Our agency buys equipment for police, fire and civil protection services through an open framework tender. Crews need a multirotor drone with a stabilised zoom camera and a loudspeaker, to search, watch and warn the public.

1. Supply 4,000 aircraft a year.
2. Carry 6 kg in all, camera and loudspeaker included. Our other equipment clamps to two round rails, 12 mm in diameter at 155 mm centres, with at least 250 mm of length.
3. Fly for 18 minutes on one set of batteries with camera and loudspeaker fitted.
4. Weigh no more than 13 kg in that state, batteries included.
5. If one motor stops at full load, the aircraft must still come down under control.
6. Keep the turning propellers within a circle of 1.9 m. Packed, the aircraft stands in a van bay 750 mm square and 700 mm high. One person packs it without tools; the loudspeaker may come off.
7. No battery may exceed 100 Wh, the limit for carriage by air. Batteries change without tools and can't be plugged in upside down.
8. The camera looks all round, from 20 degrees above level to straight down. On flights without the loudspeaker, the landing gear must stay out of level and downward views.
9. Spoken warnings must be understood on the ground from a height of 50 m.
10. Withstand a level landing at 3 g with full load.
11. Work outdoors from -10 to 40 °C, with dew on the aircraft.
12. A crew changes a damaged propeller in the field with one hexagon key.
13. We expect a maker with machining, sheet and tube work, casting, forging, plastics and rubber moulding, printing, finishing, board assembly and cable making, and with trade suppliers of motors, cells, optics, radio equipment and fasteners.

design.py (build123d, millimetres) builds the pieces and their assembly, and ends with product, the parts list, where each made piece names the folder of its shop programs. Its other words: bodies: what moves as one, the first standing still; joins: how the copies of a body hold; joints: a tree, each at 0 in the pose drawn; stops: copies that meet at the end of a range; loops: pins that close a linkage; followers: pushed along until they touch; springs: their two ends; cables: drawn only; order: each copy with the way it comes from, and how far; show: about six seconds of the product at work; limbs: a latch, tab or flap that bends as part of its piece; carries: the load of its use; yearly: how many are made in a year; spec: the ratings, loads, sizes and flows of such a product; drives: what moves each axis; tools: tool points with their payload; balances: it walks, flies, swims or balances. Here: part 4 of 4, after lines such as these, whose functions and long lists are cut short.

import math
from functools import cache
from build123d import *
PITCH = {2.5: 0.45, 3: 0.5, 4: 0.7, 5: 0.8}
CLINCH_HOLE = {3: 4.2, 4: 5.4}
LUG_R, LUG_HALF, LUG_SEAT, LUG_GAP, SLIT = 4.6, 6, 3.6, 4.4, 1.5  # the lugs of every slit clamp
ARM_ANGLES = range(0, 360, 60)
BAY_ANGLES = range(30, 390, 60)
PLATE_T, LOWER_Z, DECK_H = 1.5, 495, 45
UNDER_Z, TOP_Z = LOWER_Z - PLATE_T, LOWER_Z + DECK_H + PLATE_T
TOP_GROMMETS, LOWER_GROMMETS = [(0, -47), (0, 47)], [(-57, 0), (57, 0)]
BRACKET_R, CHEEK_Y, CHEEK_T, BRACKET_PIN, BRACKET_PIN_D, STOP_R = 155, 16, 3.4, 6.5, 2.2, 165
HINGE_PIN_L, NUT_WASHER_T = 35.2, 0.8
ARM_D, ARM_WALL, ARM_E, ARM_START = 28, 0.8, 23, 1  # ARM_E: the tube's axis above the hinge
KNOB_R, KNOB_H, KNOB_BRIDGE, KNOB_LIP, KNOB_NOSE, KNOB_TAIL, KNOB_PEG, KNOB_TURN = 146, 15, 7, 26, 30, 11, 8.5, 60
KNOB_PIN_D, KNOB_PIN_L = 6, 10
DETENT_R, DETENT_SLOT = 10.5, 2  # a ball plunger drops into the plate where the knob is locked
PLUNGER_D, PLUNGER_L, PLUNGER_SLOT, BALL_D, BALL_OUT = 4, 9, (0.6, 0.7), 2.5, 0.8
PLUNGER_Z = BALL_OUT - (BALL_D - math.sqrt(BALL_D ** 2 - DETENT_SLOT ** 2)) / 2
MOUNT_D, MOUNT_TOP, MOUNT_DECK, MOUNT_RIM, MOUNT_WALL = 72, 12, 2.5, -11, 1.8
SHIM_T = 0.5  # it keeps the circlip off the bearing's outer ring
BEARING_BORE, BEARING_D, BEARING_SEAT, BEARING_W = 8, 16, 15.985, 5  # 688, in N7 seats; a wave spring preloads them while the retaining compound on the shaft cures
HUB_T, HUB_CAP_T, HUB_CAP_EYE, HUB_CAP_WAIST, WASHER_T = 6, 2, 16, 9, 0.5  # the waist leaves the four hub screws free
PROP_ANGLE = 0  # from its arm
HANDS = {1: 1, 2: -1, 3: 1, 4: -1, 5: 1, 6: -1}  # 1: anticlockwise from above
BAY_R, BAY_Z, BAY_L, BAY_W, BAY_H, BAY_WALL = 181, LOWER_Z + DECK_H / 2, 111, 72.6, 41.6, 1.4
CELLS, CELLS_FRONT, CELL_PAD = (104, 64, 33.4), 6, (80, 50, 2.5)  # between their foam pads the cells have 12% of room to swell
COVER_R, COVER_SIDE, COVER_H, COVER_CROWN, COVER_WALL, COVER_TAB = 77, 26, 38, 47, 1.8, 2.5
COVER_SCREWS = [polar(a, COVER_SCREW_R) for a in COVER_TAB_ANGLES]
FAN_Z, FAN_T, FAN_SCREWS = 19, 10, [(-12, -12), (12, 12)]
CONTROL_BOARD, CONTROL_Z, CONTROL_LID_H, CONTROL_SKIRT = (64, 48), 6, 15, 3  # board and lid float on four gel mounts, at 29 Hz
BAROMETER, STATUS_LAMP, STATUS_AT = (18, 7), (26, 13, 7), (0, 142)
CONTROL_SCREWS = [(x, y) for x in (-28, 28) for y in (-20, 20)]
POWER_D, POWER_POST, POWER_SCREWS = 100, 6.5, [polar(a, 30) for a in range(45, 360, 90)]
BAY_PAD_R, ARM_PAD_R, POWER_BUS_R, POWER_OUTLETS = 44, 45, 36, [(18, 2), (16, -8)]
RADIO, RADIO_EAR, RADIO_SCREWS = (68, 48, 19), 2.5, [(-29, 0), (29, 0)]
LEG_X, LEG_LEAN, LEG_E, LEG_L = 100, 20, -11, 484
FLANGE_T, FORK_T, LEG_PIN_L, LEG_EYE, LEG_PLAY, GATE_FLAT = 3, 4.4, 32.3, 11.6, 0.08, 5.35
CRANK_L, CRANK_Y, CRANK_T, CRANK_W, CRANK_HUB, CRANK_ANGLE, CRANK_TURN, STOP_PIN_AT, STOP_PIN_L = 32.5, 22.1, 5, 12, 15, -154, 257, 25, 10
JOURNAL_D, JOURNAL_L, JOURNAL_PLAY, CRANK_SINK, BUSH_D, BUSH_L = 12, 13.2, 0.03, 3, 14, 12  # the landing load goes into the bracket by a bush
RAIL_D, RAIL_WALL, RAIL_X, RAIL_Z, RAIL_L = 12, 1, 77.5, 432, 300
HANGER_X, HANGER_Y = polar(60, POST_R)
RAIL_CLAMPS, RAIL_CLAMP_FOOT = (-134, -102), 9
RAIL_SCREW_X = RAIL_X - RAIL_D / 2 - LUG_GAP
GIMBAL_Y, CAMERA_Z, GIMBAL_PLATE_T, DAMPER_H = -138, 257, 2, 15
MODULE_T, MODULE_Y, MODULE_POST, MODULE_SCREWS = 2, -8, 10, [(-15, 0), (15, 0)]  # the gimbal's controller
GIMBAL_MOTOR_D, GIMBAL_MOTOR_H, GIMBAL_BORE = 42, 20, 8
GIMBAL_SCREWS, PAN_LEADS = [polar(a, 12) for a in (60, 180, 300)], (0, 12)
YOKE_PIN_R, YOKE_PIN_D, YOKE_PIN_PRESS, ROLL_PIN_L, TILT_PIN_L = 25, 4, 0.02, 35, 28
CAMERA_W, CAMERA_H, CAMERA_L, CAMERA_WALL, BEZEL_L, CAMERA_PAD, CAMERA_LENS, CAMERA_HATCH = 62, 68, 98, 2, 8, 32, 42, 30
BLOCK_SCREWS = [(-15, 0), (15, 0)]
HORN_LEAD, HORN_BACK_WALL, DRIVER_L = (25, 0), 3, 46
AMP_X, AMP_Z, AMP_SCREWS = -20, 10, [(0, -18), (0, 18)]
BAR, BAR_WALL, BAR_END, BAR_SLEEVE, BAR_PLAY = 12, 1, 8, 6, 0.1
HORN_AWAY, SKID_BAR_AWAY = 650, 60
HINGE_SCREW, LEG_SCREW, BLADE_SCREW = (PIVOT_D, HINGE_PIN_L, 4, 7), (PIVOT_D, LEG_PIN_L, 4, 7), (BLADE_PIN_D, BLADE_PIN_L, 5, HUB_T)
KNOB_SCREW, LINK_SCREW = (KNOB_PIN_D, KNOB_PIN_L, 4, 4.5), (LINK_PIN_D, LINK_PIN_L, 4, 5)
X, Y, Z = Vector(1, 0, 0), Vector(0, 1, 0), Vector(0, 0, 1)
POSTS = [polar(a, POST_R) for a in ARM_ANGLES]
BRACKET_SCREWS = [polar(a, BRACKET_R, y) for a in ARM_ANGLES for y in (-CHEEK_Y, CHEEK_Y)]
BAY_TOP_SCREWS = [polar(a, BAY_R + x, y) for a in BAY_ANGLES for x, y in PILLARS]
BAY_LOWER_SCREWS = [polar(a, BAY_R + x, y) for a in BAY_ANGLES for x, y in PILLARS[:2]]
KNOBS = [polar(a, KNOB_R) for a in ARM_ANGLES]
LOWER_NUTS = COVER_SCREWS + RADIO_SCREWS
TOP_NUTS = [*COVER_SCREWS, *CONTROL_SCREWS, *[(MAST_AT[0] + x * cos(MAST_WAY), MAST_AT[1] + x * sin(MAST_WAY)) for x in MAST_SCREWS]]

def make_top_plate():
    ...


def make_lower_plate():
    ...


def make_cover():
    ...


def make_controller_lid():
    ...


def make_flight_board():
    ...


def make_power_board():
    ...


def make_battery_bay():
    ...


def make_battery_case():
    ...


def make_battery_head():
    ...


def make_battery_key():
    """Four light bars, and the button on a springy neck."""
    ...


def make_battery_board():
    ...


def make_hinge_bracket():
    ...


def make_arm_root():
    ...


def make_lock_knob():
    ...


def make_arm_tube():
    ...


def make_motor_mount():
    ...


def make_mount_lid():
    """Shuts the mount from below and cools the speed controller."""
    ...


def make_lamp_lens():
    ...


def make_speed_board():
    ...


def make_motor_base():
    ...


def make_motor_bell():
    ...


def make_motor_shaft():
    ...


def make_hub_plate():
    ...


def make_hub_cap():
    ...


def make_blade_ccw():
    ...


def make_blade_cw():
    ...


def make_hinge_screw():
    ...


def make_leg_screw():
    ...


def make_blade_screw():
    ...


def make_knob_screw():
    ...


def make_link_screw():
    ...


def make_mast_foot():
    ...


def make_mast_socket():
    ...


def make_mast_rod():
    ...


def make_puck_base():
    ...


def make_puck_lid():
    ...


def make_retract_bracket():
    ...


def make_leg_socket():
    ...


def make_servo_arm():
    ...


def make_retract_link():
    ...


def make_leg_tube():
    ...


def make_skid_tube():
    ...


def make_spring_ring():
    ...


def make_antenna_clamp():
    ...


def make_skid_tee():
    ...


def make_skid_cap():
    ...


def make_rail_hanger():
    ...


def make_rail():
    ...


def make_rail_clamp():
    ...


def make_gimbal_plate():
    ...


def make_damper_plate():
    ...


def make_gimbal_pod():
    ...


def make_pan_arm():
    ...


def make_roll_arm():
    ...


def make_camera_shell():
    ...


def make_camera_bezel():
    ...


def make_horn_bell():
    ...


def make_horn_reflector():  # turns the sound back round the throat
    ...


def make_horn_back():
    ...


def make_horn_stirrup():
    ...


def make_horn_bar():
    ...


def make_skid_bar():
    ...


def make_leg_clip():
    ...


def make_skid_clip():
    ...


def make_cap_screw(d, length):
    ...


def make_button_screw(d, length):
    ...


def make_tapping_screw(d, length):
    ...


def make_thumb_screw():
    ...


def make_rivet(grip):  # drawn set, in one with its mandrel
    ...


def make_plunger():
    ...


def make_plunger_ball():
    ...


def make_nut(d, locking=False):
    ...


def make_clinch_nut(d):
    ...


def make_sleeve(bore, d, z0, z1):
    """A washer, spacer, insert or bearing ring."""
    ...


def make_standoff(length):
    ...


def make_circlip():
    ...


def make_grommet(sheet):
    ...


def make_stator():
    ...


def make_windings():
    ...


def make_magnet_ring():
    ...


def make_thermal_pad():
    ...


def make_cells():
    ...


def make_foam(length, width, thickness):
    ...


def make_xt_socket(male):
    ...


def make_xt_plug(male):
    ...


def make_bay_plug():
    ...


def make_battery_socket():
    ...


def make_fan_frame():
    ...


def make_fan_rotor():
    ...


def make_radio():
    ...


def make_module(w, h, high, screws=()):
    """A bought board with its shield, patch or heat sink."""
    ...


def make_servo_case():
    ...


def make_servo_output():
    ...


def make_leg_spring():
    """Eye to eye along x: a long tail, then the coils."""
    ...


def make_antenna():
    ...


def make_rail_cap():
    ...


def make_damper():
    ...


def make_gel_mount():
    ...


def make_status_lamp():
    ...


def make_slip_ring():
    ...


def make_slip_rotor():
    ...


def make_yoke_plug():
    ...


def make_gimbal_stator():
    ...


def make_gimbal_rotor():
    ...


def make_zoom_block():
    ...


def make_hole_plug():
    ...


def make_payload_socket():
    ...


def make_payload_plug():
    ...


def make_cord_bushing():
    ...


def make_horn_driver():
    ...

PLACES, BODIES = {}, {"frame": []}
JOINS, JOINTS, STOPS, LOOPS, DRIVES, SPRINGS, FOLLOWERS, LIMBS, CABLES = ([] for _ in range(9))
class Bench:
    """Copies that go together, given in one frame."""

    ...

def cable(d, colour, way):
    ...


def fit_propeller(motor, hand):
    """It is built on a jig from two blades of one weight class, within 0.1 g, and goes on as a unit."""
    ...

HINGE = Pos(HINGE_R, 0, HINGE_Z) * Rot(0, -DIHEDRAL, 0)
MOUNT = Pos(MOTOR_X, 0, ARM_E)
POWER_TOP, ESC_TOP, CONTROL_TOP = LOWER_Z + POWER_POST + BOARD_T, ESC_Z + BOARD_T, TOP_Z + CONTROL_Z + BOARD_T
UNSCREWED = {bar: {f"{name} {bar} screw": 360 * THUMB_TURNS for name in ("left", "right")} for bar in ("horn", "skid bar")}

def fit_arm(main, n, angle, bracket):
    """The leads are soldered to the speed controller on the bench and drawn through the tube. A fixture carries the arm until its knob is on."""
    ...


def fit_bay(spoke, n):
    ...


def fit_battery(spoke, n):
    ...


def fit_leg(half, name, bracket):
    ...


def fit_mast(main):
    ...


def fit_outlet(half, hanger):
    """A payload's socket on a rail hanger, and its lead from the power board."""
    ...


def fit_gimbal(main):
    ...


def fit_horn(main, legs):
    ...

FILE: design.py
def assemble():
    main = Bench("frame")
    halves = [main.on(Rot(0, 0, a)) for a in (0, 180)]
    lower = main.put("Lower plate", (0, 0, UNDER_Z))
    main.put_all("Clinch nut M3", LOWER_NUTS, LOWER_Z, press=lower)
    main.put_all("Grommet", LOWER_GROMMETS, UNDER_Z)
    main.put_all("Clinch standoff", POWER_SCREWS, UNDER_Z, way=-Z, press=lower)
    main.put("Radio link", (0, 0, UNDER_Z), -Z)  # the plate is its heat sink
    main.put_all("Button screw M3x6", RADIO_SCREWS, UNDER_Z - RADIO_EAR, -Z)
    hub = main.aside()
    board = hub.put("Power board", (0, 0, LOWER_Z + POWER_POST))
    for piece, angles, r in (("Arm power socket", ARM_ANGLES, ARM_PAD_R), ("Bay power socket", BAY_ANGLES, BAY_PAD_R)):
        for angle in angles:
            hub.on(Rot(0, 0, angle)).put(piece, (r, 0, POWER_TOP), x=Y, travel=6, solder=board)
    main.take("power board", hub, Z, 20)
    main.put_all("Button screw M3x6", POWER_SCREWS, POWER_TOP)

    beside_leg = lambda places, yes: [p for p in places if (abs(p[1]) < 20) == yes]
    hinges = [main.on(Rot(0, 0, angle)).put("Hinge bracket", (BRACKET_R, 0, LOWER_Z)) for angle in ARM_ANGLES]
    main.put_all("Button screw M3x8", beside_leg(BRACKET_SCREWS, False), UNDER_Z, -Z)
    brackets, hangers = [], []
    for half in halves:
        brackets.append(half.put("Retract bracket", (LEG_X, 0, UNDER_Z), way=-Z))
        half.put_all("Button screw M3x10", BRACKET_SCREWS[:2], UNDER_Z - FLANGE_T, -Z)
    for n, (angle, hinge) in enumerate(zip(ARM_ANGLES, hinges), 1):
        fit_arm(main, n, angle, hinge)
    for n, angle in enumerate(BAY_ANGLES, 1):
        fit_bay(main.on(Rot(0, 0, angle)), n)
    main.put_all("Tapping screw 2.9x13", beside_leg(BAY_LOWER_SCREWS, True), UNDER_Z - FLANGE_T, -Z)
    main.put_all("Tapping screw 2.9x9.5", beside_leg(BAY_LOWER_SCREWS, False), UNDER_Z, -Z)
    for half in halves:  # the frame is turned over, so that the hangers lie on their pegs
        hangers.append(half.put("Rail hanger", (0, HANGER_Y, UNDER_Z), way=-Z))
        for post in POSTS[:3]:
            half.put("Frame post", (*post, LOWER_Z), travel=DECK_H + 5)
            half.put("Button screw M3x10", (*post, UNDER_Z - FLANGE_T), -Z)

    # All that plugs into the power board goes on before the top deck, and all that ends under a cover before that cover
    legs = [fit_leg(*each) for each in zip(halves, ("left", "right"), brackets)]
    for half, hanger in zip(halves, hangers):
        fit_outlet(half, hanger)
    main.put("Status lamp", (*STATUS_AT, UNDER_Z), -Z, glue=lower)

    deck = main.aside(Pos(0, 0, TOP_Z))
    upper = deck.put("Top plate", (0, 0, -PLATE_T))
    deck.put_all("Clinch nut M3", TOP_NUTS, -PLATE_T, -Z, press=upper)
    deck.put_all("Clinch nut M4", KNOBS, -PLATE_T, -Z, press=upper)
    deck.put_all("Grommet", TOP_GROMMETS, -PLATE_T)
    deck.put_all("Gel mount", CONTROL_SCREWS, 0)
    deck.put("Flight controller board", (0, 0, CONTROL_Z))
    case = deck.aside()
    lid = case.put("Controller lid")
    case.put("Barometer foam", (*BAROMETER, CONTROL_LID_H - 1.5), -Z, glue=lid)
    deck.take("controller lid", case, Z, 20)
    deck.put_all("Button screw M3x12", CONTROL_SCREWS, CONTROL_LID_H)
    main.take("top deck", deck, Z, 20)
    main.put_all("Button screw M3x8", POSTS + BRACKET_SCREWS, TOP_Z)
    main.put_all("Tapping screw 2.9x9.5", BAY_TOP_SCREWS, TOP_Z)
    for n, angle in enumerate(ARM_ANGLES, 1):
        pivot = main.on(Rot(0, 0, angle) * Pos(KNOB_R, 0, TOP_Z))
        lock = pivot.on(body=f"lock {n}")
        knob = lock.aside()
        ball = knob.on(body=f"detent {n}")
        name = knob.put("Lock knob")
        plunger = [knob.copy("Ball plunger", (DETENT_R, 0, PLUNGER_Z), -Z), ball.copy("Plunger ball", (DETENT_R, 0, PLUNGER_Z), -Z)]
        knob.step(plunger, Z, 20)
        lock.take(f"knob {n}", knob, Z, 20)
        pair = [name, pivot.put("Knob spring", (0, 0, KNOB_PIN_L - WASHER_T))]
        pivot.put("Knob screw", (0, 0, KNOB_PIN_L))
        lock.joint(lock.body, "frame", (0, 0, 0), Z, [0, KNOB_TURN], holds_by=pair)
        ball.joint(ball.body, lock.body, (DETENT_R, 0, PLUNGER_Z), Z, [0, BALL_OUT], "slide")
        FOLLOWERS.append({"joint": ball.body, "between": [plunger[1], upper], "toward": -1})

    fit_mast(main)
    hood = main.aside(Pos(0, 0, TOP_Z))
    hood.put("Cover")
    hood.step([hood.copy("Fan frame", (0, 0, FAN_Z)), hood.on(body="fan").copy("Fan impeller", (0, 0, FAN_Z))], -Z, 30)
    hood.on(body="fan").joint("fan", "frame", (0, 0, FAN_Z + 4), Z)
    hood.put_all("Tapping screw 2.9x16", FAN_SCREWS, FAN_Z, -Z, 35)
    main.take("top cover", hood, Z, 30)
    main.put_all("Button screw M3x6", COVER_SCREWS, TOP_Z + COVER_TAB)
    between_legs = [Z * -72, Y * 12, Z * -60, Y * -300]
    main.put("Cover", (0, 0, UNDER_Z), -Z, travel=between_legs)
    main.put_all("Button screw M3x6", COVER_SCREWS, UNDER_Z - COVER_TAB, -Z, between_legs)
    gate = TOP_GROMMETS[1][1]
    cable(2, "black", main.via((0, 0, POWER_TOP), (-2, 14, BAY_Z + 5), (-3, gate - 10, TOP_Z - 9), (-3, gate - 4, TOP_Z), (-14, 42, TOP_Z + 12), (-40, 28, TOP_Z + 8), (-43, 11, TOP_Z + 6), (-CONTROL_BOARD[0] / 2, 6, CONTROL_TOP + 1)))
    cable(2, "grey", main.via((-RADIO[0] / 2, -4, UNDER_Z - 10), (-52, -4, UNDER_Z - 9), (-59, -4, LOWER_Z), (-52, -10, BAY_Z - 4), (-32, -11, BAY_Z + 5), (-6, 10 - gate, TOP_Z - 9), (-3, 4 - gate, TOP_Z),
                              (-14, -42, TOP_Z + 12), (-40, -28, TOP_Z + 8), (-43, -11, TOP_Z + 6), (-CONTROL_BOARD[0] / 2, -6, CONTROL_TOP + 1)))
    cable(2, "grey", main.via((CONTROL_BOARD[0] / 2, -2, CONTROL_TOP + 1), (44, -7, TOP_Z + 6), (40, -28, TOP_Z + 8), (14, -42, TOP_Z + 12), (3, 4 - gate, TOP_Z), (6, 10 - gate, TOP_Z - 9), (32, -11, BAY_Z + 5),
                              (53, -10, BAY_Z - 4), (60, -2, LOWER_Z), (55, 8, UNDER_Z - 14), (36, 34, UNDER_Z - 12), (10, 46, UNDER_Z - 6), (4, 60, UNDER_Z - 5), (4, HANGER_Y, UNDER_Z - 5),
                              (4, STATUS_AT[1] - STATUS_LAMP[1] / 2, UNDER_Z - 2.5)))
    for y, colour in ((-11, "red"), (-12.5, "black")):
        cable(1, colour, main.via((15, y, TOP_Z + FAN_Z + 2), (36, y, TOP_Z + 19), (41, y, TOP_Z + 12), (CONTROL_BOARD[0] / 2, y, CONTROL_TOP + 0.6)))

    for way in (-1, 1):
        rail = main.put("Payload rail", (way * RAIL_X, -RAIL_L / 2, RAIL_Z), Y, travel=RAIL_L, glue=hangers[0])
        JOINS.append([rail, hangers[1], "glue"])
        for y in RAIL_CLAMPS[::-1]:
            main.put("Rail clamp", (way * RAIL_X, y, RAIL_Z), Y * way, X * -way, way=-Y, travel=60, clamp=rail)
            main.put("Nut M3", (way * RAIL_SCREW_X, y, RAIL_Z + LUG_SEAT))
        for out in (-1, 1):
            main.put("Rail cap", (way * RAIL_X, out * RAIL_L / 2, RAIL_Z), Y * out, press=rail)
    fit_gimbal(main)
    fit_horn(main, legs)
    for n, angle in enumerate(ARM_ANGLES, 1):
        fit_propeller(main.on(Rot(0, 0, angle) * HINGE * MOUNT * Pos(0, 0, MOUNT_TOP) * Rot(0, 0, PROP_ANGLE), f"rotor {n}"), HANDS[n])
    for n, angle in enumerate(BAY_ANGLES, 1):
        fit_battery(main.on(Rot(0, 0, angle)), n)
    return main.steps


ORDER = assemble()


def copies(name, piece):
    return [place * piece for place in PLACES[name]]


if __name__ == "__main__":
    assembly = Compound(children=[
        *copies("Top plate", make_top_plate()),  # Top plate
        *copies("Lower plate", make_lower_plate()),  # Lower plate
        *copies("Cover", make_cover()),  # Cover
        *copies("Controller lid", make_controller_lid()),  # Controller lid
        *copies("Flight controller board", make_flight_board()),  # Flight controller board
        *copies("Power board", make_power_board()),  # Power board
        *copies("Battery bay", make_battery_bay()),  # Battery bay
        *copies("Battery case", make_battery_case()),  # Battery case
        *copies("Battery head", make_battery_head()),  # Battery head
        *copies("Battery key", make_battery_key()),  # Battery key
        *copies("Battery board", make_battery_board()),  # Battery board
        *copies("Hinge bracket", make_hinge_bracket()),  # Hinge bracket
        *copies("Arm root", make_arm_root()),  # Arm root
        *copies("Lock knob", make_lock_knob()),  # Lock knob
        *copies("Arm tube", make_arm_tube()),  # Arm tube
        *copies("Motor mount", make_motor_mount()),  # Motor mount
        *copies("Motor mount front", make_motor_mount()),  # Motor mount front
        *copies("Mount lid", make_mount_lid()),  # Mount lid
        *copies("Lamp lens", make_lamp_lens()),  # Lamp lens
        *copies("Lamp lens front", make_lamp_lens()),  # Lamp lens front
        *copies("Speed controller board", make_speed_board()),  # Speed controller board
        *copies("Motor base", make_motor_base()),  # Motor base
        *copies("Motor bell", make_motor_bell()),  # Motor bell
        *copies("Motor shaft", make_motor_shaft()),  # Motor shaft
        *copies("Hub plate", make_hub_plate()),  # Hub plate
        *copies("Hub cap", make_hub_cap()),  # Hub cap
        *copies("Propeller blade CCW", make_blade_ccw()),  # Propeller blade CCW
        *copies("Propeller blade CW", make_blade_cw()),  # Propeller blade CW
        *copies("Mast foot", make_mast_foot()),  # Mast foot
        *copies("Mast socket", make_mast_socket()),  # Mast socket
        *copies("Mast rod", make_mast_rod()),  # Mast rod
        *copies("Puck base", make_puck_base()),  # Puck base
        *copies("Puck lid", make_puck_lid()),  # Puck lid
        *copies("Retract bracket", make_retract_bracket()),  # Retract bracket
        *copies("Leg socket", make_leg_socket()),  # Leg socket
        *copies("Retract link", make_retract_link()),  # Retract link
        *copies("Leg tube", make_leg_tube()),  # Leg tube
        *copies("Skid tube", make_skid_tube()),  # Skid tube
        *copies("Spring ring", make_spring_ring()),  # Spring ring
        *copies("Antenna clamp", make_antenna_clamp()),  # Antenna clamp
        *copies("Skid tee", make_skid_tee()),  # Skid tee
        *copies("Skid cap", make_skid_cap()),  # Skid cap
        *copies("Rail hanger", make_rail_hanger()),  # Rail hanger
        *copies("Payload rail", make_rail()),  # Payload rail
        *copies("Rail clamp", make_rail_clamp()),  # Rail clamp
        *copies("Gimbal plate", make_gimbal_plate()),  # Gimbal plate
        *copies("Damper plate", make_damper_plate()),  # Damper plate
        *copies("Gimbal pod", make_gimbal_pod()),  # Gimbal pod
        *copies("Pan arm", make_pan_arm()),  # Pan arm
        *copies("Roll arm", make_roll_arm()),  # Roll arm
        *copies("Camera shell", make_camera_shell()),  # Camera shell
        *copies("Camera bezel", make_camera_bezel()),  # Camera bezel
        *copies("Horn bell", make_horn_bell()),  # Horn bell
        *copies("Horn reflector", make_horn_reflector()),  # Horn reflector
        *copies("Horn back", make_horn_back()),  # Horn back
        *copies("Horn stirrup", make_horn_stirrup()),  # Horn stirrup
        *copies("Horn bar", make_horn_bar()),  # Horn bar
        *copies("Skid bar", make_skid_bar()),  # Skid bar
        *copies("Leg clip", make_leg_clip()),  # Leg clip
        *copies("Skid clip", make_skid_clip()),  # Skid clip
        *copies("Hinge screw", make_hinge_screw()),  # Hinge screw
        *copies("Leg pivot screw", make_leg_screw()),  # Leg pivot screw
        *copies("Blade screw", make_blade_screw()),  # Blade screw
        *copies("Knob screw", make_knob_screw()),  # Knob screw
        *copies("Link screw", make_link_screw()),  # Link screw
        *copies("Motor stator", make_stator()),  # Motor stator
        *copies("Motor windings", make_windings()),  # Motor windings
        *copies("Motor magnet ring", make_magnet_ring()),  # Motor magnet ring
        *copies("Bearing outer ring", make_sleeve(10.7, BEARING_D, 0, BEARING_W)),  # Bearing outer ring
        *copies("Bearing inner ring", make_sleeve(BEARING_BORE, 10.6, 0, BEARING_W)),  # Bearing inner ring
        *copies("Circlip", make_circlip()),  # Circlip
        *copies("Thermal pad", make_thermal_pad()),  # Thermal pad
        *copies("Battery cells", make_cells()),  # Battery cells
        *copies("Bay plug", make_bay_plug()),  # Bay plug
        *copies("Battery socket", make_battery_socket()),  # Battery socket
        *copies("Fan frame", make_fan_frame()),  # Fan frame
        *copies("Fan impeller", make_fan_rotor()),  # Fan impeller
        *copies("Radio link", make_radio()),  # Radio link
        *copies("GNSS receiver", make_module(38, 38, 8)),  # GNSS receiver
        *copies("Antenna", make_antenna()),  # Antenna
        *copies("Retract servo case", make_servo_case()),  # Retract servo case
        *copies("Retract servo output", make_servo_output()),  # Retract servo output
        *copies("Servo arm", make_servo_arm()),  # Servo arm
        *copies("Leg spring", make_leg_spring()),  # Leg spring
        *copies("Stop pin", make_sleeve(0, 4, 0, STOP_PIN_L)),  # Stop pin
        *copies("Rail cap", make_rail_cap()),  # Rail cap
        *copies("Rubber damper", make_damper()),  # Rubber damper
        *copies("Gimbal motor stator", make_gimbal_stator()),  # Gimbal motor stator
        *copies("Gimbal motor rotor", make_gimbal_rotor()),  # Gimbal motor rotor
        *copies("Gimbal controller", make_module(36, 30, 8, MODULE_SCREWS)),  # Gimbal controller
        *copies("Zoom camera block", make_zoom_block()),  # Zoom camera block
        *copies("Hole plug", make_hole_plug()),  # Hole plug
        *copies("Horn driver", make_horn_driver()),  # Horn driver
        *copies("Horn amplifier", make_module(24, 44, 16, AMP_SCREWS)),  # Horn amplifier
        *copies("Payload socket", make_payload_socket()),  # Payload socket
        *copies("Payload plug", make_payload_plug()),  # Payload plug
        *copies("Cord bushing", make_cord_bushing()),  # Cord bushing
        *copies("Grommet", make_grommet(PLATE_T)),  # Grommet
        *copies("Gimbal grommet", make_grommet(GIMBAL_PLATE_T)),  # Gimbal grommet
        *copies("Frame post", make_standoff(DECK_H)),  # Frame post
        *copies("Board standoff", make_standoff(MODULE_POST)),  # Board standoff
        *copies("Gel mount", make_gel_mount()),  # Gel mount
        *copies("Clinch nut M3", make_clinch_nut(3)),  # Clinch nut M3
        *copies("Clinch nut M4", make_clinch_nut(4)),  # Clinch nut M4
        *copies("Clinch standoff", make_sleeve(3, CLINCH_HOLE[3], 0, PLATE_T + POWER_POST)),  # Clinch standoff
        *copies("Insert M4", make_sleeve(4, 5, -6, 0)),  # Insert M4
        *copies("Insert M4 short", make_sleeve(4, 5, -4, 0)),  # Insert M4 short
        *copies("Washer M4", make_sleeve(4.3, 9, 0, NUT_WASHER_T)),  # Washer M4
        *copies("Nut M3", make_nut(3)),  # Nut M3
        *copies("Lock nut M3", make_nut(3, True)),  # Lock nut M3
        *copies("Lock nut M4", make_nut(4, True)),  # Lock nut M4
        *copies("Knob spring", make_sleeve(6.3, 9.5, 0, WASHER_T)),  # Knob spring
        *copies("Blade spring", make_sleeve(8.4, 14, 0, WASHER_T)),  # Blade spring
        *copies("Bearing spring", make_sleeve(8.1, 10.5, 0, WASHER_T)),  # Bearing spring
        *copies("Blade shim", make_sleeve(8.1, 14, 0, WASHER_T)),  # Blade shim
        *copies("Leg shim", make_sleeve(5.1, 10, 0, WASHER_T)),  # Leg shim
        *copies("Cap screw M3x10", make_cap_screw(3, 10)),  # Cap screw M3x10
        *copies("Cap screw M3x12", make_cap_screw(3, 12)),  # Cap screw M3x12
        *copies("Bar sleeve", make_sleeve(4.3, BAR_SLEEVE, 0, BAR - BAR_WALL)),  # Bar sleeve
        *copies("Cable bush", make_sleeve(11, ARM_D - 2 * ARM_WALL + 0.6, 0, 8)),  # Cable bush
        *copies("Crank bush", make_sleeve(JOURNAL_D, BUSH_D, 0, BUSH_L)),  # Crank bush
        *copies("Shaft shim", make_sleeve(8.05, 10, 0, SHIM_T)),  # Shaft shim
        *copies("Washer M3", make_sleeve(3.2, 7, 0, WASHER_T)),  # Washer M3
        *copies("Blind rivet", make_rivet(3.3)),  # Blind rivet
        *copies("Blind rivet short", make_rivet(2.8)),  # Blind rivet short
        *copies("Thumb screw", make_thumb_screw()),  # Thumb screw
        *copies("Ball plunger", make_plunger()),  # Ball plunger
        *copies("Plunger ball", make_plunger_ball()),  # Plunger ball
        *copies("Cell pad", make_foam(*CELL_PAD)),  # Cell pad
        *copies("Barometer foam", make_foam(10, 10, 5.5)),  # Barometer foam
        *copies("Arm power socket", make_xt_socket(male=False)),  # Arm power socket
        *copies("Arm power plug", make_xt_plug(male=True)),  # Arm power plug
        *copies("Bay power socket", make_xt_socket(male=True)),  # Bay power socket
        *copies("Bay power plug", make_xt_plug(male=False)),  # Bay power plug
        *copies("Status lamp", make_status_lamp()),  # Status lamp
        *copies("Slip ring", make_slip_ring()),  # Slip ring
        *copies("Slip ring rotor", make_slip_rotor()),  # Slip ring rotor
        *copies("Yoke plug", make_yoke_plug()),  # Yoke plug
        *copies("Roll stop pin", make_sleeve(0, YOKE_PIN_D, 0, ROLL_PIN_L)),  # Roll stop pin
        *copies("Tilt stop pin", make_sleeve(0, YOKE_PIN_D, 0, TILT_PIN_L)),  # Tilt stop pin
        *copies("Button screw M2.5x6", make_button_screw(2.5, 6)),  # Button screw M2.5x6
        *copies("Button screw M2.5x8", make_button_screw(2.5, 8)),  # Button screw M2.5x8
        *copies("Button screw M2.5x10", make_button_screw(2.5, 10)),  # Button screw M2.5x10
        *copies("Button screw M3x6", make_button_screw(3, 6)),  # Button screw M3x6
        *copies("Button screw M3x8", make_button_screw(3, 8)),  # Button screw M3x8
        *copies("Button screw M3x10", make_button_screw(3, 10)),  # Button screw M3x10
        *copies("Button screw M3x12", make_button_screw(3, 12)),  # Button screw M3x12
        *copies("Button screw M3x16", make_button_screw(3, 16)),  # Button screw M3x16
        *copies("Button screw M3x20", make_button_screw(3, 20)),  # Button screw M3x20
        *copies("Button screw M4x6", make_button_screw(4, 6)),  # Button screw M4x6
        *copies("Button screw M4x8", make_button_screw(4, 8)),  # Button screw M4x8
        *copies("Button screw M4x20", make_button_screw(4, 20)),  # Button screw M4x20
        *copies("Tapping screw 2.2x6.5", make_tapping_screw(2.2, 6.5)),  # Tapping screw 2.2x6.5
        *copies("Tapping screw 2.9x9.5", make_tapping_screw(2.9, 9.5)),  # Tapping screw 2.9x9.5
        *copies("Tapping screw 2.9x13", make_tapping_screw(2.9, 13)),  # Tapping screw 2.9x13
        *copies("Tapping screw 2.9x16", make_tapping_screw(2.9, 16)),  # Tapping screw 2.9x16
    ])


def made(folder, material, finish, **more):
    return {"folder": folder, "material": material, "finish": finish, **more}


def unit(name, material, finish, grams, **more):
    return {"bought": name, "material": material, "finish": finish, "grams": grams, **more}


def black(name):
    return {"bought": name, "material": "stainless steel A2", "finish": "blackened steel"}


def locked(name):
    return black(name + " with nylon locking patch")  # liquid thread lock would craze the PC-ABS


def female(d, places, z0, z1):
    return [{"male": False, "d": d, "pitch": PITCH[d], "from": [*p, z0], "to": [*p, z1]} for p in places]


def male(d, length, thread, tip):
    return [{"male": True, "d": thread, "pitch": PITCH[thread], "from": [0, 0, -length - PITCH[thread]], "to": [0, 0, -length - tip]}]


MOTOR_KIT = "frameless brushless outrunner motor 6010, 130 KV, 50 V 25 A, sensorless"
SERVO = "hobby servo standard 65 g, digital, 270 deg, 3.2 N m"
RIVET = "blind rivet 3.2 x 6, dome, aluminium, grip 1.5 to 3.5"
PLUNGER = "ball plunger M4 x 9, slot, steel, 4 to 9 N"
SLIP_RING = "capsule slip ring 6.5, 12 ways, 1.5 A"
GIMBAL_MOTOR = "brushless gimbal motor 3508 with hollow shaft, bearings and magnetic encoder, 18 V, 0.1 N m"


def rotors(turns):
    return {f"rotor {n}": hand * 360 * turns for n, hand in HANDS.items()}


product = {
    "name": "Hexacopter drone with gimbal camera and horn loudspeaker",
    "yearly": 4000,
    "pieces": {
        "Top plate": made("top_plate", "aluminium 7075-T6", "#4a4c4e paint"),
        "Lower plate": made("lower_plate", "aluminium 7075-T6", "#262728 paint"),
        "Cover": made("cover", "PC-ABS", "#26282b plastic"),
        "Controller lid": made("controller_lid", "PC-ABS", "grey plastic"),
        "Flight controller board": made("flight_board", "FR4", "green"),
        "Power board": made("power_board", "FR4", "green"),
        "Battery bay": made("battery_bay", "PC-ABS", "black plastic"),
        "Battery case": made("battery_case", "PC-ABS V0", "#202124 plastic"),
        "Battery head": made("battery_head", "PC-ABS V0", "#202124 plastic"),
        "Battery key": made("battery_key", "PC", "#8c8f94 plastic"),
        "Battery board": made("battery_board", "FR4", "green"),
        "Hinge bracket": made("hinge_bracket", "aluminium A380", "black paint"),
        "Arm root": made("arm_root", "PA6-GF30", "black plastic"),
        "Lock knob": made("lock_knob", "PA6-GF30", "#d81e2c plastic"),
        "Arm tube": made("arm_tube", "aluminium 7075-T6", "#262728 paint"),
        "Motor mount": made("motor_mount", "aluminium A380", "black paint"),
        "Motor mount front": made("motor_mount", "aluminium A380", "#d81e2c paint"),
        "Mount lid": made("mount_lid", "aluminium A380", "black paint"),
        "Lamp lens": made("lamp_lens", "PC", "clear"),
        "Lamp lens front": made("lamp_lens", "PC", "#ff8a8a plastic"),
        "Speed controller board": made("speed_board", "FR4", "green"),
        "Motor base": made("motor_base", "aluminium A380", "black paint"),
        "Motor bell": made("motor_bell", "aluminium A380", "black paint"),
        "Motor shaft": made("motor_shaft", "stainless steel 303", "stainless steel"),
        "Hub plate": made("hub_plate", "aluminium 6061-T6", "black anodised"),
        "Hub cap": made("hub_cap", "aluminium 6061-T6", "black anodised"),
        "Propeller blade CCW": made("blade_ccw", "PA6-GF30", "#3c3d40 plastic"),
        "Propeller blade CW": made("blade_cw", "PA6-GF30", "#3c3d40 plastic"),
        "Mast foot": made("mast_foot", "PA6-GF30", "black plastic"),
        "Mast socket": made("mast_socket", "PA6-GF30", "black plastic"),
        "Mast rod": made("mast_rod", "aluminium 7075-T6", "black anodised"),
        "Puck base": made("puck_base", "ASA", "black plastic"),
        "Puck lid": made("puck_lid", "ASA", "white plastic"),
        "Retract bracket": made("retract_bracket", "aluminium A380", "black paint"),
        "Leg socket": made("leg_socket", "aluminium A380", "black paint"),
        "Retract link": made("retract_link", "aluminium 6061-T6", "black anodised"),
        "Servo arm": made("servo_arm", "aluminium A380", "black paint"),
        "Leg tube": made("leg_tube", "aluminium 7075-T6", "#262728 paint"),
        "Skid tube": made("skid_tube", "aluminium 7075-T6", "#262728 paint"),
        "Spring ring": made("spring_ring", "PA6-GF30", "black plastic"),
        "Antenna clamp": made("antenna_clamp", "PA6-GF30", "black plastic"),
        "Skid tee": made("skid_tee", "PA6-GF30", "black plastic"),
        "Skid cap": made("skid_cap", "rubber EPDM", "black rubber"),
        "Rail hanger": made("rail_hanger", "PA6-GF30", "black plastic"),
        "Payload rail": made("rail", "aluminium 7075-T6", "#262728 paint"),
        "Rail clamp": made("rail_clamp", "PA6-GF30", "black plastic"),
        "Gimbal plate": made("gimbal_plate", "aluminium 6061-T6", "black anodised"),
        "Damper plate": made("damper_plate", "aluminium 6061-T6", "black anodised"),
        "Gimbal pod": made("gimbal_pod", "PC-ABS", "black plastic"),
        "Pan arm": made("pan_arm", "aluminium 5052-H32", "black anodised"),
        "Roll arm": made("roll_arm", "aluminium 5052-H32", "black anodised"),
        "Camera shell": made("camera_shell", "PC-ABS", "#26282b plastic"),
        "Camera bezel": made("camera_bezel", "PC-ABS", "#9a8a7c plastic"),
        "Horn bell": made("horn_bell", "ASA", "#2a2a2e plastic"),
        "Horn reflector": made("horn_reflector", "ASA", "#2a2a2e plastic"),
        "Horn back": made("horn_back", "ASA", "black plastic"),
        "Horn stirrup": made("horn_stirrup", "aluminium 5052-H32", "black anodised"),
        "Horn bar": made("horn_bar", "aluminium 6063-T6", "black anodised"),
        "Skid bar": made("skid_bar", "aluminium 6063-T6", "black anodised"),
        "Leg clip": made("leg_clip", "PA6-GF30", "black plastic"),
        "Skid clip": made("skid_clip", "PA6-GF30", "black plastic"),
        "Hinge screw": made("hinge_screw", "bolt steel 23MnB4", "zinc steel", threads=male(*HINGE_SCREW)),
        "Leg pivot screw": made("leg_screw", "bolt steel 23MnB4", "zinc steel", threads=male(*LEG_SCREW)),
        "Blade screw": made("blade_screw", "bolt steel 23MnB4", "zinc steel", threads=male(*BLADE_SCREW)),  # set with thread lock
        "Knob screw": made("knob_screw", "bolt steel 23MnB4", "zinc steel", threads=male(*KNOB_SCREW)),  # set with thread lock
        "Link screw": made("link_screw", "bolt steel 23MnB4", "zinc steel", threads=male(*LINK_SCREW)),  # set with thread lock
        "Motor stator": unit(MOTOR_KIT, "silicon steel", "dark grey paint", 80),
        "Motor windings": unit(MOTOR_KIT, "copper", "copper", 45),
        "Motor magnet ring": unit(MOTOR_KIT, "steel and NdFeB", "black paint", 48),
        "Bearing outer ring": {"bought": "BEARING 688"},
        "Bearing inner ring": {"bought": "BEARING 688"},
        "Circlip": unit("shaft circlip DIN 471 8 x 0.8", "spring steel", "blackened steel", 0.2, flexible=True),
        "Thermal pad": unit("self-adhesive thermal pad 40 x 40 x 1.25, 3 W/mK", "silicone", "grey rubber", 4),
        "Battery cells": unit("lithium polymer battery, 6 pouch cells with thermistor, 22.2 V 4.5 Ah", "pouch cells", "aluminium", 520),
        "Bay plug": unit("blade plug, 5 poles, 40 A", "pbt and gilt copper", "black plastic", 4),
        "Battery socket": unit("blade socket, 5 poles, 40 A", "pbt and gilt copper", "black plastic", 4),
        "Fan frame": unit("axial fan 30 x 30 x 10, 5 V, 7 m3/h", "pbt, glass-filled", "black plastic", 5.2),
        "Fan impeller": unit("axial fan 30 x 30 x 10, 5 V, 7 m3/h", "pbt, glass-filled", "dark grey plastic", 3.6),
        "Radio link": unit("2.4 GHz control and video link with two coaxial outlets, 7.4 V 8 W", "aluminium", "grey anodised", 70),
        "GNSS receiver": unit("GNSS receiver with patch antenna and compass, 5 V", "FR4 and ceramic", "green plastic", 18),
        "Antenna": unit("2.4 GHz dipole antenna 15 x 92", "ABS", "black plastic", 12),
        "Retract servo case": unit(SERVO, "aluminium", "grey anodised", 63.8),
        "Retract servo output": unit(SERVO, "brass", "brass", 1.2, threads=female(3, [(0, 0)], 15.4, 10.2)),
        "Leg spring": unit("tension spring 0.7 x 7, 70 coils, long tail, free length 145, 0.12 N/mm", "stainless spring steel", "stainless steel", 4.5),
        "Stop pin": {"bought": "ISO2338 4x10"},
        "Rail cap": unit("tube end cap 12", "rubber EPDM", "black rubber", 1.5),
        "Rubber damper": unit("silicone gel mount 15 x 15, M4 tapped 5 deep, 2 N/mm", "silicone rubber and steel", "black rubber", 5, threads=female(4, [(0, 0)], 0, 5) + female(4, [(0, 0)], DAMPER_H, DAMPER_H - 5)),
        "Gimbal motor stator": unit(GIMBAL_MOTOR, "aluminium, steel and copper", "black anodised", 40, threads=female(2.5, GIMBAL_SCREWS, 0, 5.5)),
        "Gimbal motor rotor": unit(GIMBAL_MOTOR, "aluminium and steel", "black anodised", 24, threads=female(2.5, GIMBAL_SCREWS, GIMBAL_MOTOR_H, GIMBAL_MOTOR_H - 5.5)),
        "Gimbal controller": unit("three-axis brushless gimbal driver module, 18 V 3 x 1.5 A", "FR4", "green plastic", 10),
        "Zoom camera block": unit("30x zoom block camera with gyroscope, 18 V 5 W", "glass and plastic", "black plastic", 255, threads=female(2.5, BLOCK_SCREWS, CAMERA_WALL - CAMERA_L / 2, CAMERA_WALL - CAMERA_L / 2 + 6)),
        "Hole plug": unit("short hole plug 30, flat head 35, panel to 3.6", "PA6", "black plastic", 2),
        "Horn driver": unit("horn compression driver 8 ohm 25 W", "steel and NdFeB", "blackened steel", 420, threads=female(4, [(0, 0)], -DRIVER_L, 8 - DRIVER_L)),
        "Horn amplifier": unit("class D amplifier module with radio receiver, 18 V 25 W", "FR4", "green plastic", 18),
        "Payload socket": unit("XT30 (2+2) socket", "PA6 and gilt brass", "yellow plastic", 1),
        "Payload plug": unit("XT30 (2+2) plug", "PA6 and gilt brass", "yellow plastic", 1),
        "Cord bushing": unit("strain relief bushing, hole 8 x 7.3, round cord 3.8", "PA6", "black plastic", 0.6),
        "Grommet": unit("rubber grommet 20 x 15 x 1.5", "rubber EPDM", "black rubber", 1.9),
        "Gimbal grommet": unit("rubber grommet 20 x 15 x 2", "rubber EPDM", "black rubber", 2),
        "Frame post": unit("hexagon standoff M3 x 45", "aluminium", "black anodised", 2.4, threads=female(3, [(0, 0)], 0, DECK_H)),
        "Board standoff": unit("hexagon standoff M3 x 10", "brass", "brass", 1.6, threads=female(3, [(0, 0)], 0, MODULE_POST)),
        "Gel mount": unit("silicone gel mount 8 x 6, M3 stud and M3 tapped, 0.25 N/mm", "silicone rubber and steel", "blue rubber", 1,
                          threads=[{"male": True, "d": 3, "pitch": PITCH[3], "from": [0, 0, 0], "to": [0, 0, -5]}, *female(3, [(0, 0)], CONTROL_Z, CONTROL_Z - 3.8)]),
        "Clinch nut M3": {"bought": "CLINCH M3"},
        "Clinch nut M4": {"bought": "CLINCH M4"},
        "Clinch standoff": {"bought": "STANDOFF M3x8"},
        "Insert M4": {"bought": "INSERT M4x6"},
        "Insert M4 short": {"bought": "INSERT M4x4"},
        "Washer M4": {"bought": "ISO7089 M4"},
        "Nut M3": {"bought": "ISO4032 M3"},
        "Lock nut M3": {"bought": "ISO10511 M3"},
        "Lock nut M4": {"bought": "ISO10511 M4"},
        "Knob spring": unit("wave spring 6.3 x 9.5, 40 N/mm, free height 1", "stainless spring steel", "stainless steel", 0.1),
        "Blade spring": unit("wave spring 8.4 x 14, 60 N/mm, free height 1.1", "stainless spring steel", "stainless steel", 0.2),
        "Bearing spring": unit("wave spring 8.1 x 10.5, 20 N/mm, free height 1.1", "stainless spring steel", "stainless steel", 0.1),
        "Blade shim": unit("shim ring 8 x 14 x 0.5, DIN 988", "stainless steel A2", "stainless steel", 0.4),
        "Leg shim": unit("shim ring 5 x 10 x 0.5, DIN 988", "stainless steel A2", "stainless steel", 0.2),
        "Cap screw M3x10": locked("ISO4762 M3x10"),
        "Cap screw M3x12": locked("ISO4762 M3x12"),
        "Bar sleeve": unit("spacer sleeve 4.3 x 6 x 11", "stainless steel A2", "stainless steel", 1.2),
        "Cable bush": unit("cable bush 27 x 11 x 8, strain relief", "foam rubber EPDM", "black rubber", 0.8),
        "Crank bush": unit("wrapped composite bush 12 x 14 x 12", "steel, bronze and PTFE", "zinc steel", 3.6),
        "Shaft shim": unit("shim ring 8 x 10 x 0.5", "stainless steel A2", "stainless steel", 0.1),
        "Washer M3": {"bought": "ISO7089 M3"},
        "Blind rivet": unit(RIVET, "aluminium AlMg3.5", "aluminium", 0.34, set=True),
        "Blind rivet short": unit(RIVET, "aluminium AlMg3.5", "aluminium", 0.34, set=True),
        "Thumb screw": unit("knurled thumb screw M4 x 20, with collar, head 16 x 9.5, with nylon locking patch", "stainless steel A2", "blackened steel", 9.5,
                            threads=[{"male": True, "d": 4, "pitch": PITCH[4], "from": [0, 0, -1], "to": [0, 0, -20]}]),

        "Ball plunger": unit(PLUNGER, "mild steel", "blackened steel", 0.67, threads=[{"male": True, "d": PLUNGER_D, "pitch": PITCH[PLUNGER_D], "from": [0, 0, -PLUNGER_L], "to": [0, 0, 0]}]),
        "Plunger ball": unit(PLUNGER, "hardened steel", "hardened steel", 0.064),
        "Cell pad": unit("self-adhesive foam pad 80 x 50 x 2.5", "polyurethane foam", "grey rubber", 1.5),
        "Barometer foam": unit("self-adhesive open-cell foam pad 10 x 10 x 6", "polyurethane foam", "black rubber", 0.05),
        "Arm power socket": unit("XT60PB-F socket, 30 A, 60 A peak", "PA6 and gilt brass", "yellow plastic", 3.2),
        "Arm power plug": unit("XT60-M plug, 30 A, 60 A peak", "PA6 and gilt brass", "yellow plastic", 3.3),
        "Bay power socket": unit("XT60PB-M socket, 30 A, 60 A peak", "PA6 and gilt brass", "yellow plastic", 3.3),
        "Bay power plug": unit("XT60-F plug, 30 A, 60 A peak", "PA6 and gilt brass", "yellow plastic", 3.2),
        "Status lamp": unit("status lamp module with USB socket, 5 V 0.3 W", "PC and FR4", "grey plastic", 4),
        "Slip ring": unit(SLIP_RING, "PBT and gilt bronze", "black plastic", 1),
        "Slip ring rotor": unit(SLIP_RING, "PBT and gilt bronze", "black plastic", 0.5),
        "Yoke plug": unit("tube end plug for tube 30 x 10 x 1.5", "LDPE", "black plastic", 0.7),
        "Roll stop pin": black("ISO2338 4x35"),
        "Tilt stop pin": black("ISO2338 4x28"),
        "Button screw M2.5x6": locked("ISO7380 M2.5x6"),
        "Button screw M2.5x8": locked("ISO7380 M2.5x8"),
        "Button screw M2.5x10": locked("ISO7380 M2.5x10"),
        "Button screw M3x6": locked("ISO7380 M3x6"),
        "Button screw M3x8": locked("ISO7380 M3x8"),
        "Button screw M3x10": locked("ISO7380 M3x10"),
        "Button screw M3x12": locked("ISO7380 M3x12"),
        "Button screw M3x16": locked("ISO7380 M3x16"),
        "Button screw M3x20": locked("ISO7380 M3x20"),
        "Button screw M4x6": locked("ISO7380 M4x6"),
        "Button screw M4x8": locked("ISO7380 M4x8"),
        "Button screw M4x20": locked("ISO7380 M4x20"),
        "Tapping screw 2.2x6.5": black("TAPPING 2.2x6.5"),
        "Tapping screw 2.9x9.5": black("TAPPING 2.9x9.5"),
        "Tapping screw 2.9x13": black("TAPPING 2.9x13"),
        "Tapping screw 2.9x16": black("TAPPING 2.9x16"),
    },
    "bodies": BODIES,
    "joins": JOINS,
    "joints": JOINTS,
    "stops": STOPS,
    "loops": LOOPS,
    "springs": SPRINGS,
    "followers": FOLLOWERS,
    "limbs": LIMBS,
    "drives": DRIVES,
    "tools": [{"on": "Payload rail-1", "at": [-RAIL_X, 0, RAIL_Z], "payload_kg": 2.05}, {"on": "Payload rail-2", "at": [RAIL_X, 0, RAIL_Z], "payload_kg": 2.05}],  # 6 kg with camera and horn
    "carries": [{"on": ["Payload rail-1", "Payload rail-2"], "newtons": 60}, {"on": ["Horn driver-1"], "newtons": 18}],
    "balances": True,
    # 44.4 V, up to 45 A in loaded hover and 115 A in a burst: three parallel pairs of packs in series, each pack with a 40 A fuse -> bay plug -> red and black wire, XT60 -> power board.
    #   Its pack manager calls each bay on the grey data lead, and has only pairs of like voltage precharge and switch on, whichever button was pressed.
    #   Each arm takes a sixth, 7.5 A and 19 A: 30 A fuse, XT60, red and black wire -> speed controller -> three phase wires -> stator; grey throttle lead from the flight controller.
    # 18 V 3 A, converter on the power board, by the two payload sockets: gimbal controller (pan motor; slip ring, then one bundle to the other motors, their encoders and the camera), and the horn's amplifier.
    # 7.4 V 5 A, a second converter: the retract servos alone, each behind a resettable fuse (orange three-core leads). A link in the horn's plug holds it off, so the legs can't move with the horn on.
    # 7.4 V 3 A, a third converter: the flight controller, which feeds radio, GNSS puck, status lamp and fan.
    # No stop button: a stick command stops the motors, and a pack's button opens the MOSFET switches.
    "cables": CABLES,
    "order": ORDER,
    "show": [
        {"move": {**rotors(3), "gimbal tilt": 60, "gimbal pan": 45}, "light": True, "seconds": 1.5, "steady": True},
        {"move": {**rotors(6), "gimbal tilt": 20, "gimbal pan": -45, "gimbal roll": 20}, "seconds": 1.5, "steady": True},
        {"move": {**rotors(7.25), "gimbal tilt": 0, "gimbal pan": 0, "gimbal roll": 0}, "seconds": 1},
        {"move": {**UNSCREWED["horn"], **UNSCREWED["skid bar"]}, "seconds": 0.4},
        {"move": {"horn off": HORN_AWAY}, "seconds": 0.6},
        {"move": {"skid bar off": SKID_BAR_AWAY}, "seconds": 0.4},
        {"move": {"left retract": CRANK_TURN, "right retract": CRANK_TURN}, "seconds": 1.5},
        {"move": {"left retract": 0, "right retract": 0}, "seconds": 1.5},
    ],
    "spec": {"grams": 11000, "volts": 44.4, "watts": 1800, "run_hours": 0.3, "use": "outdoor", "celsius": [-10, 40]},
}
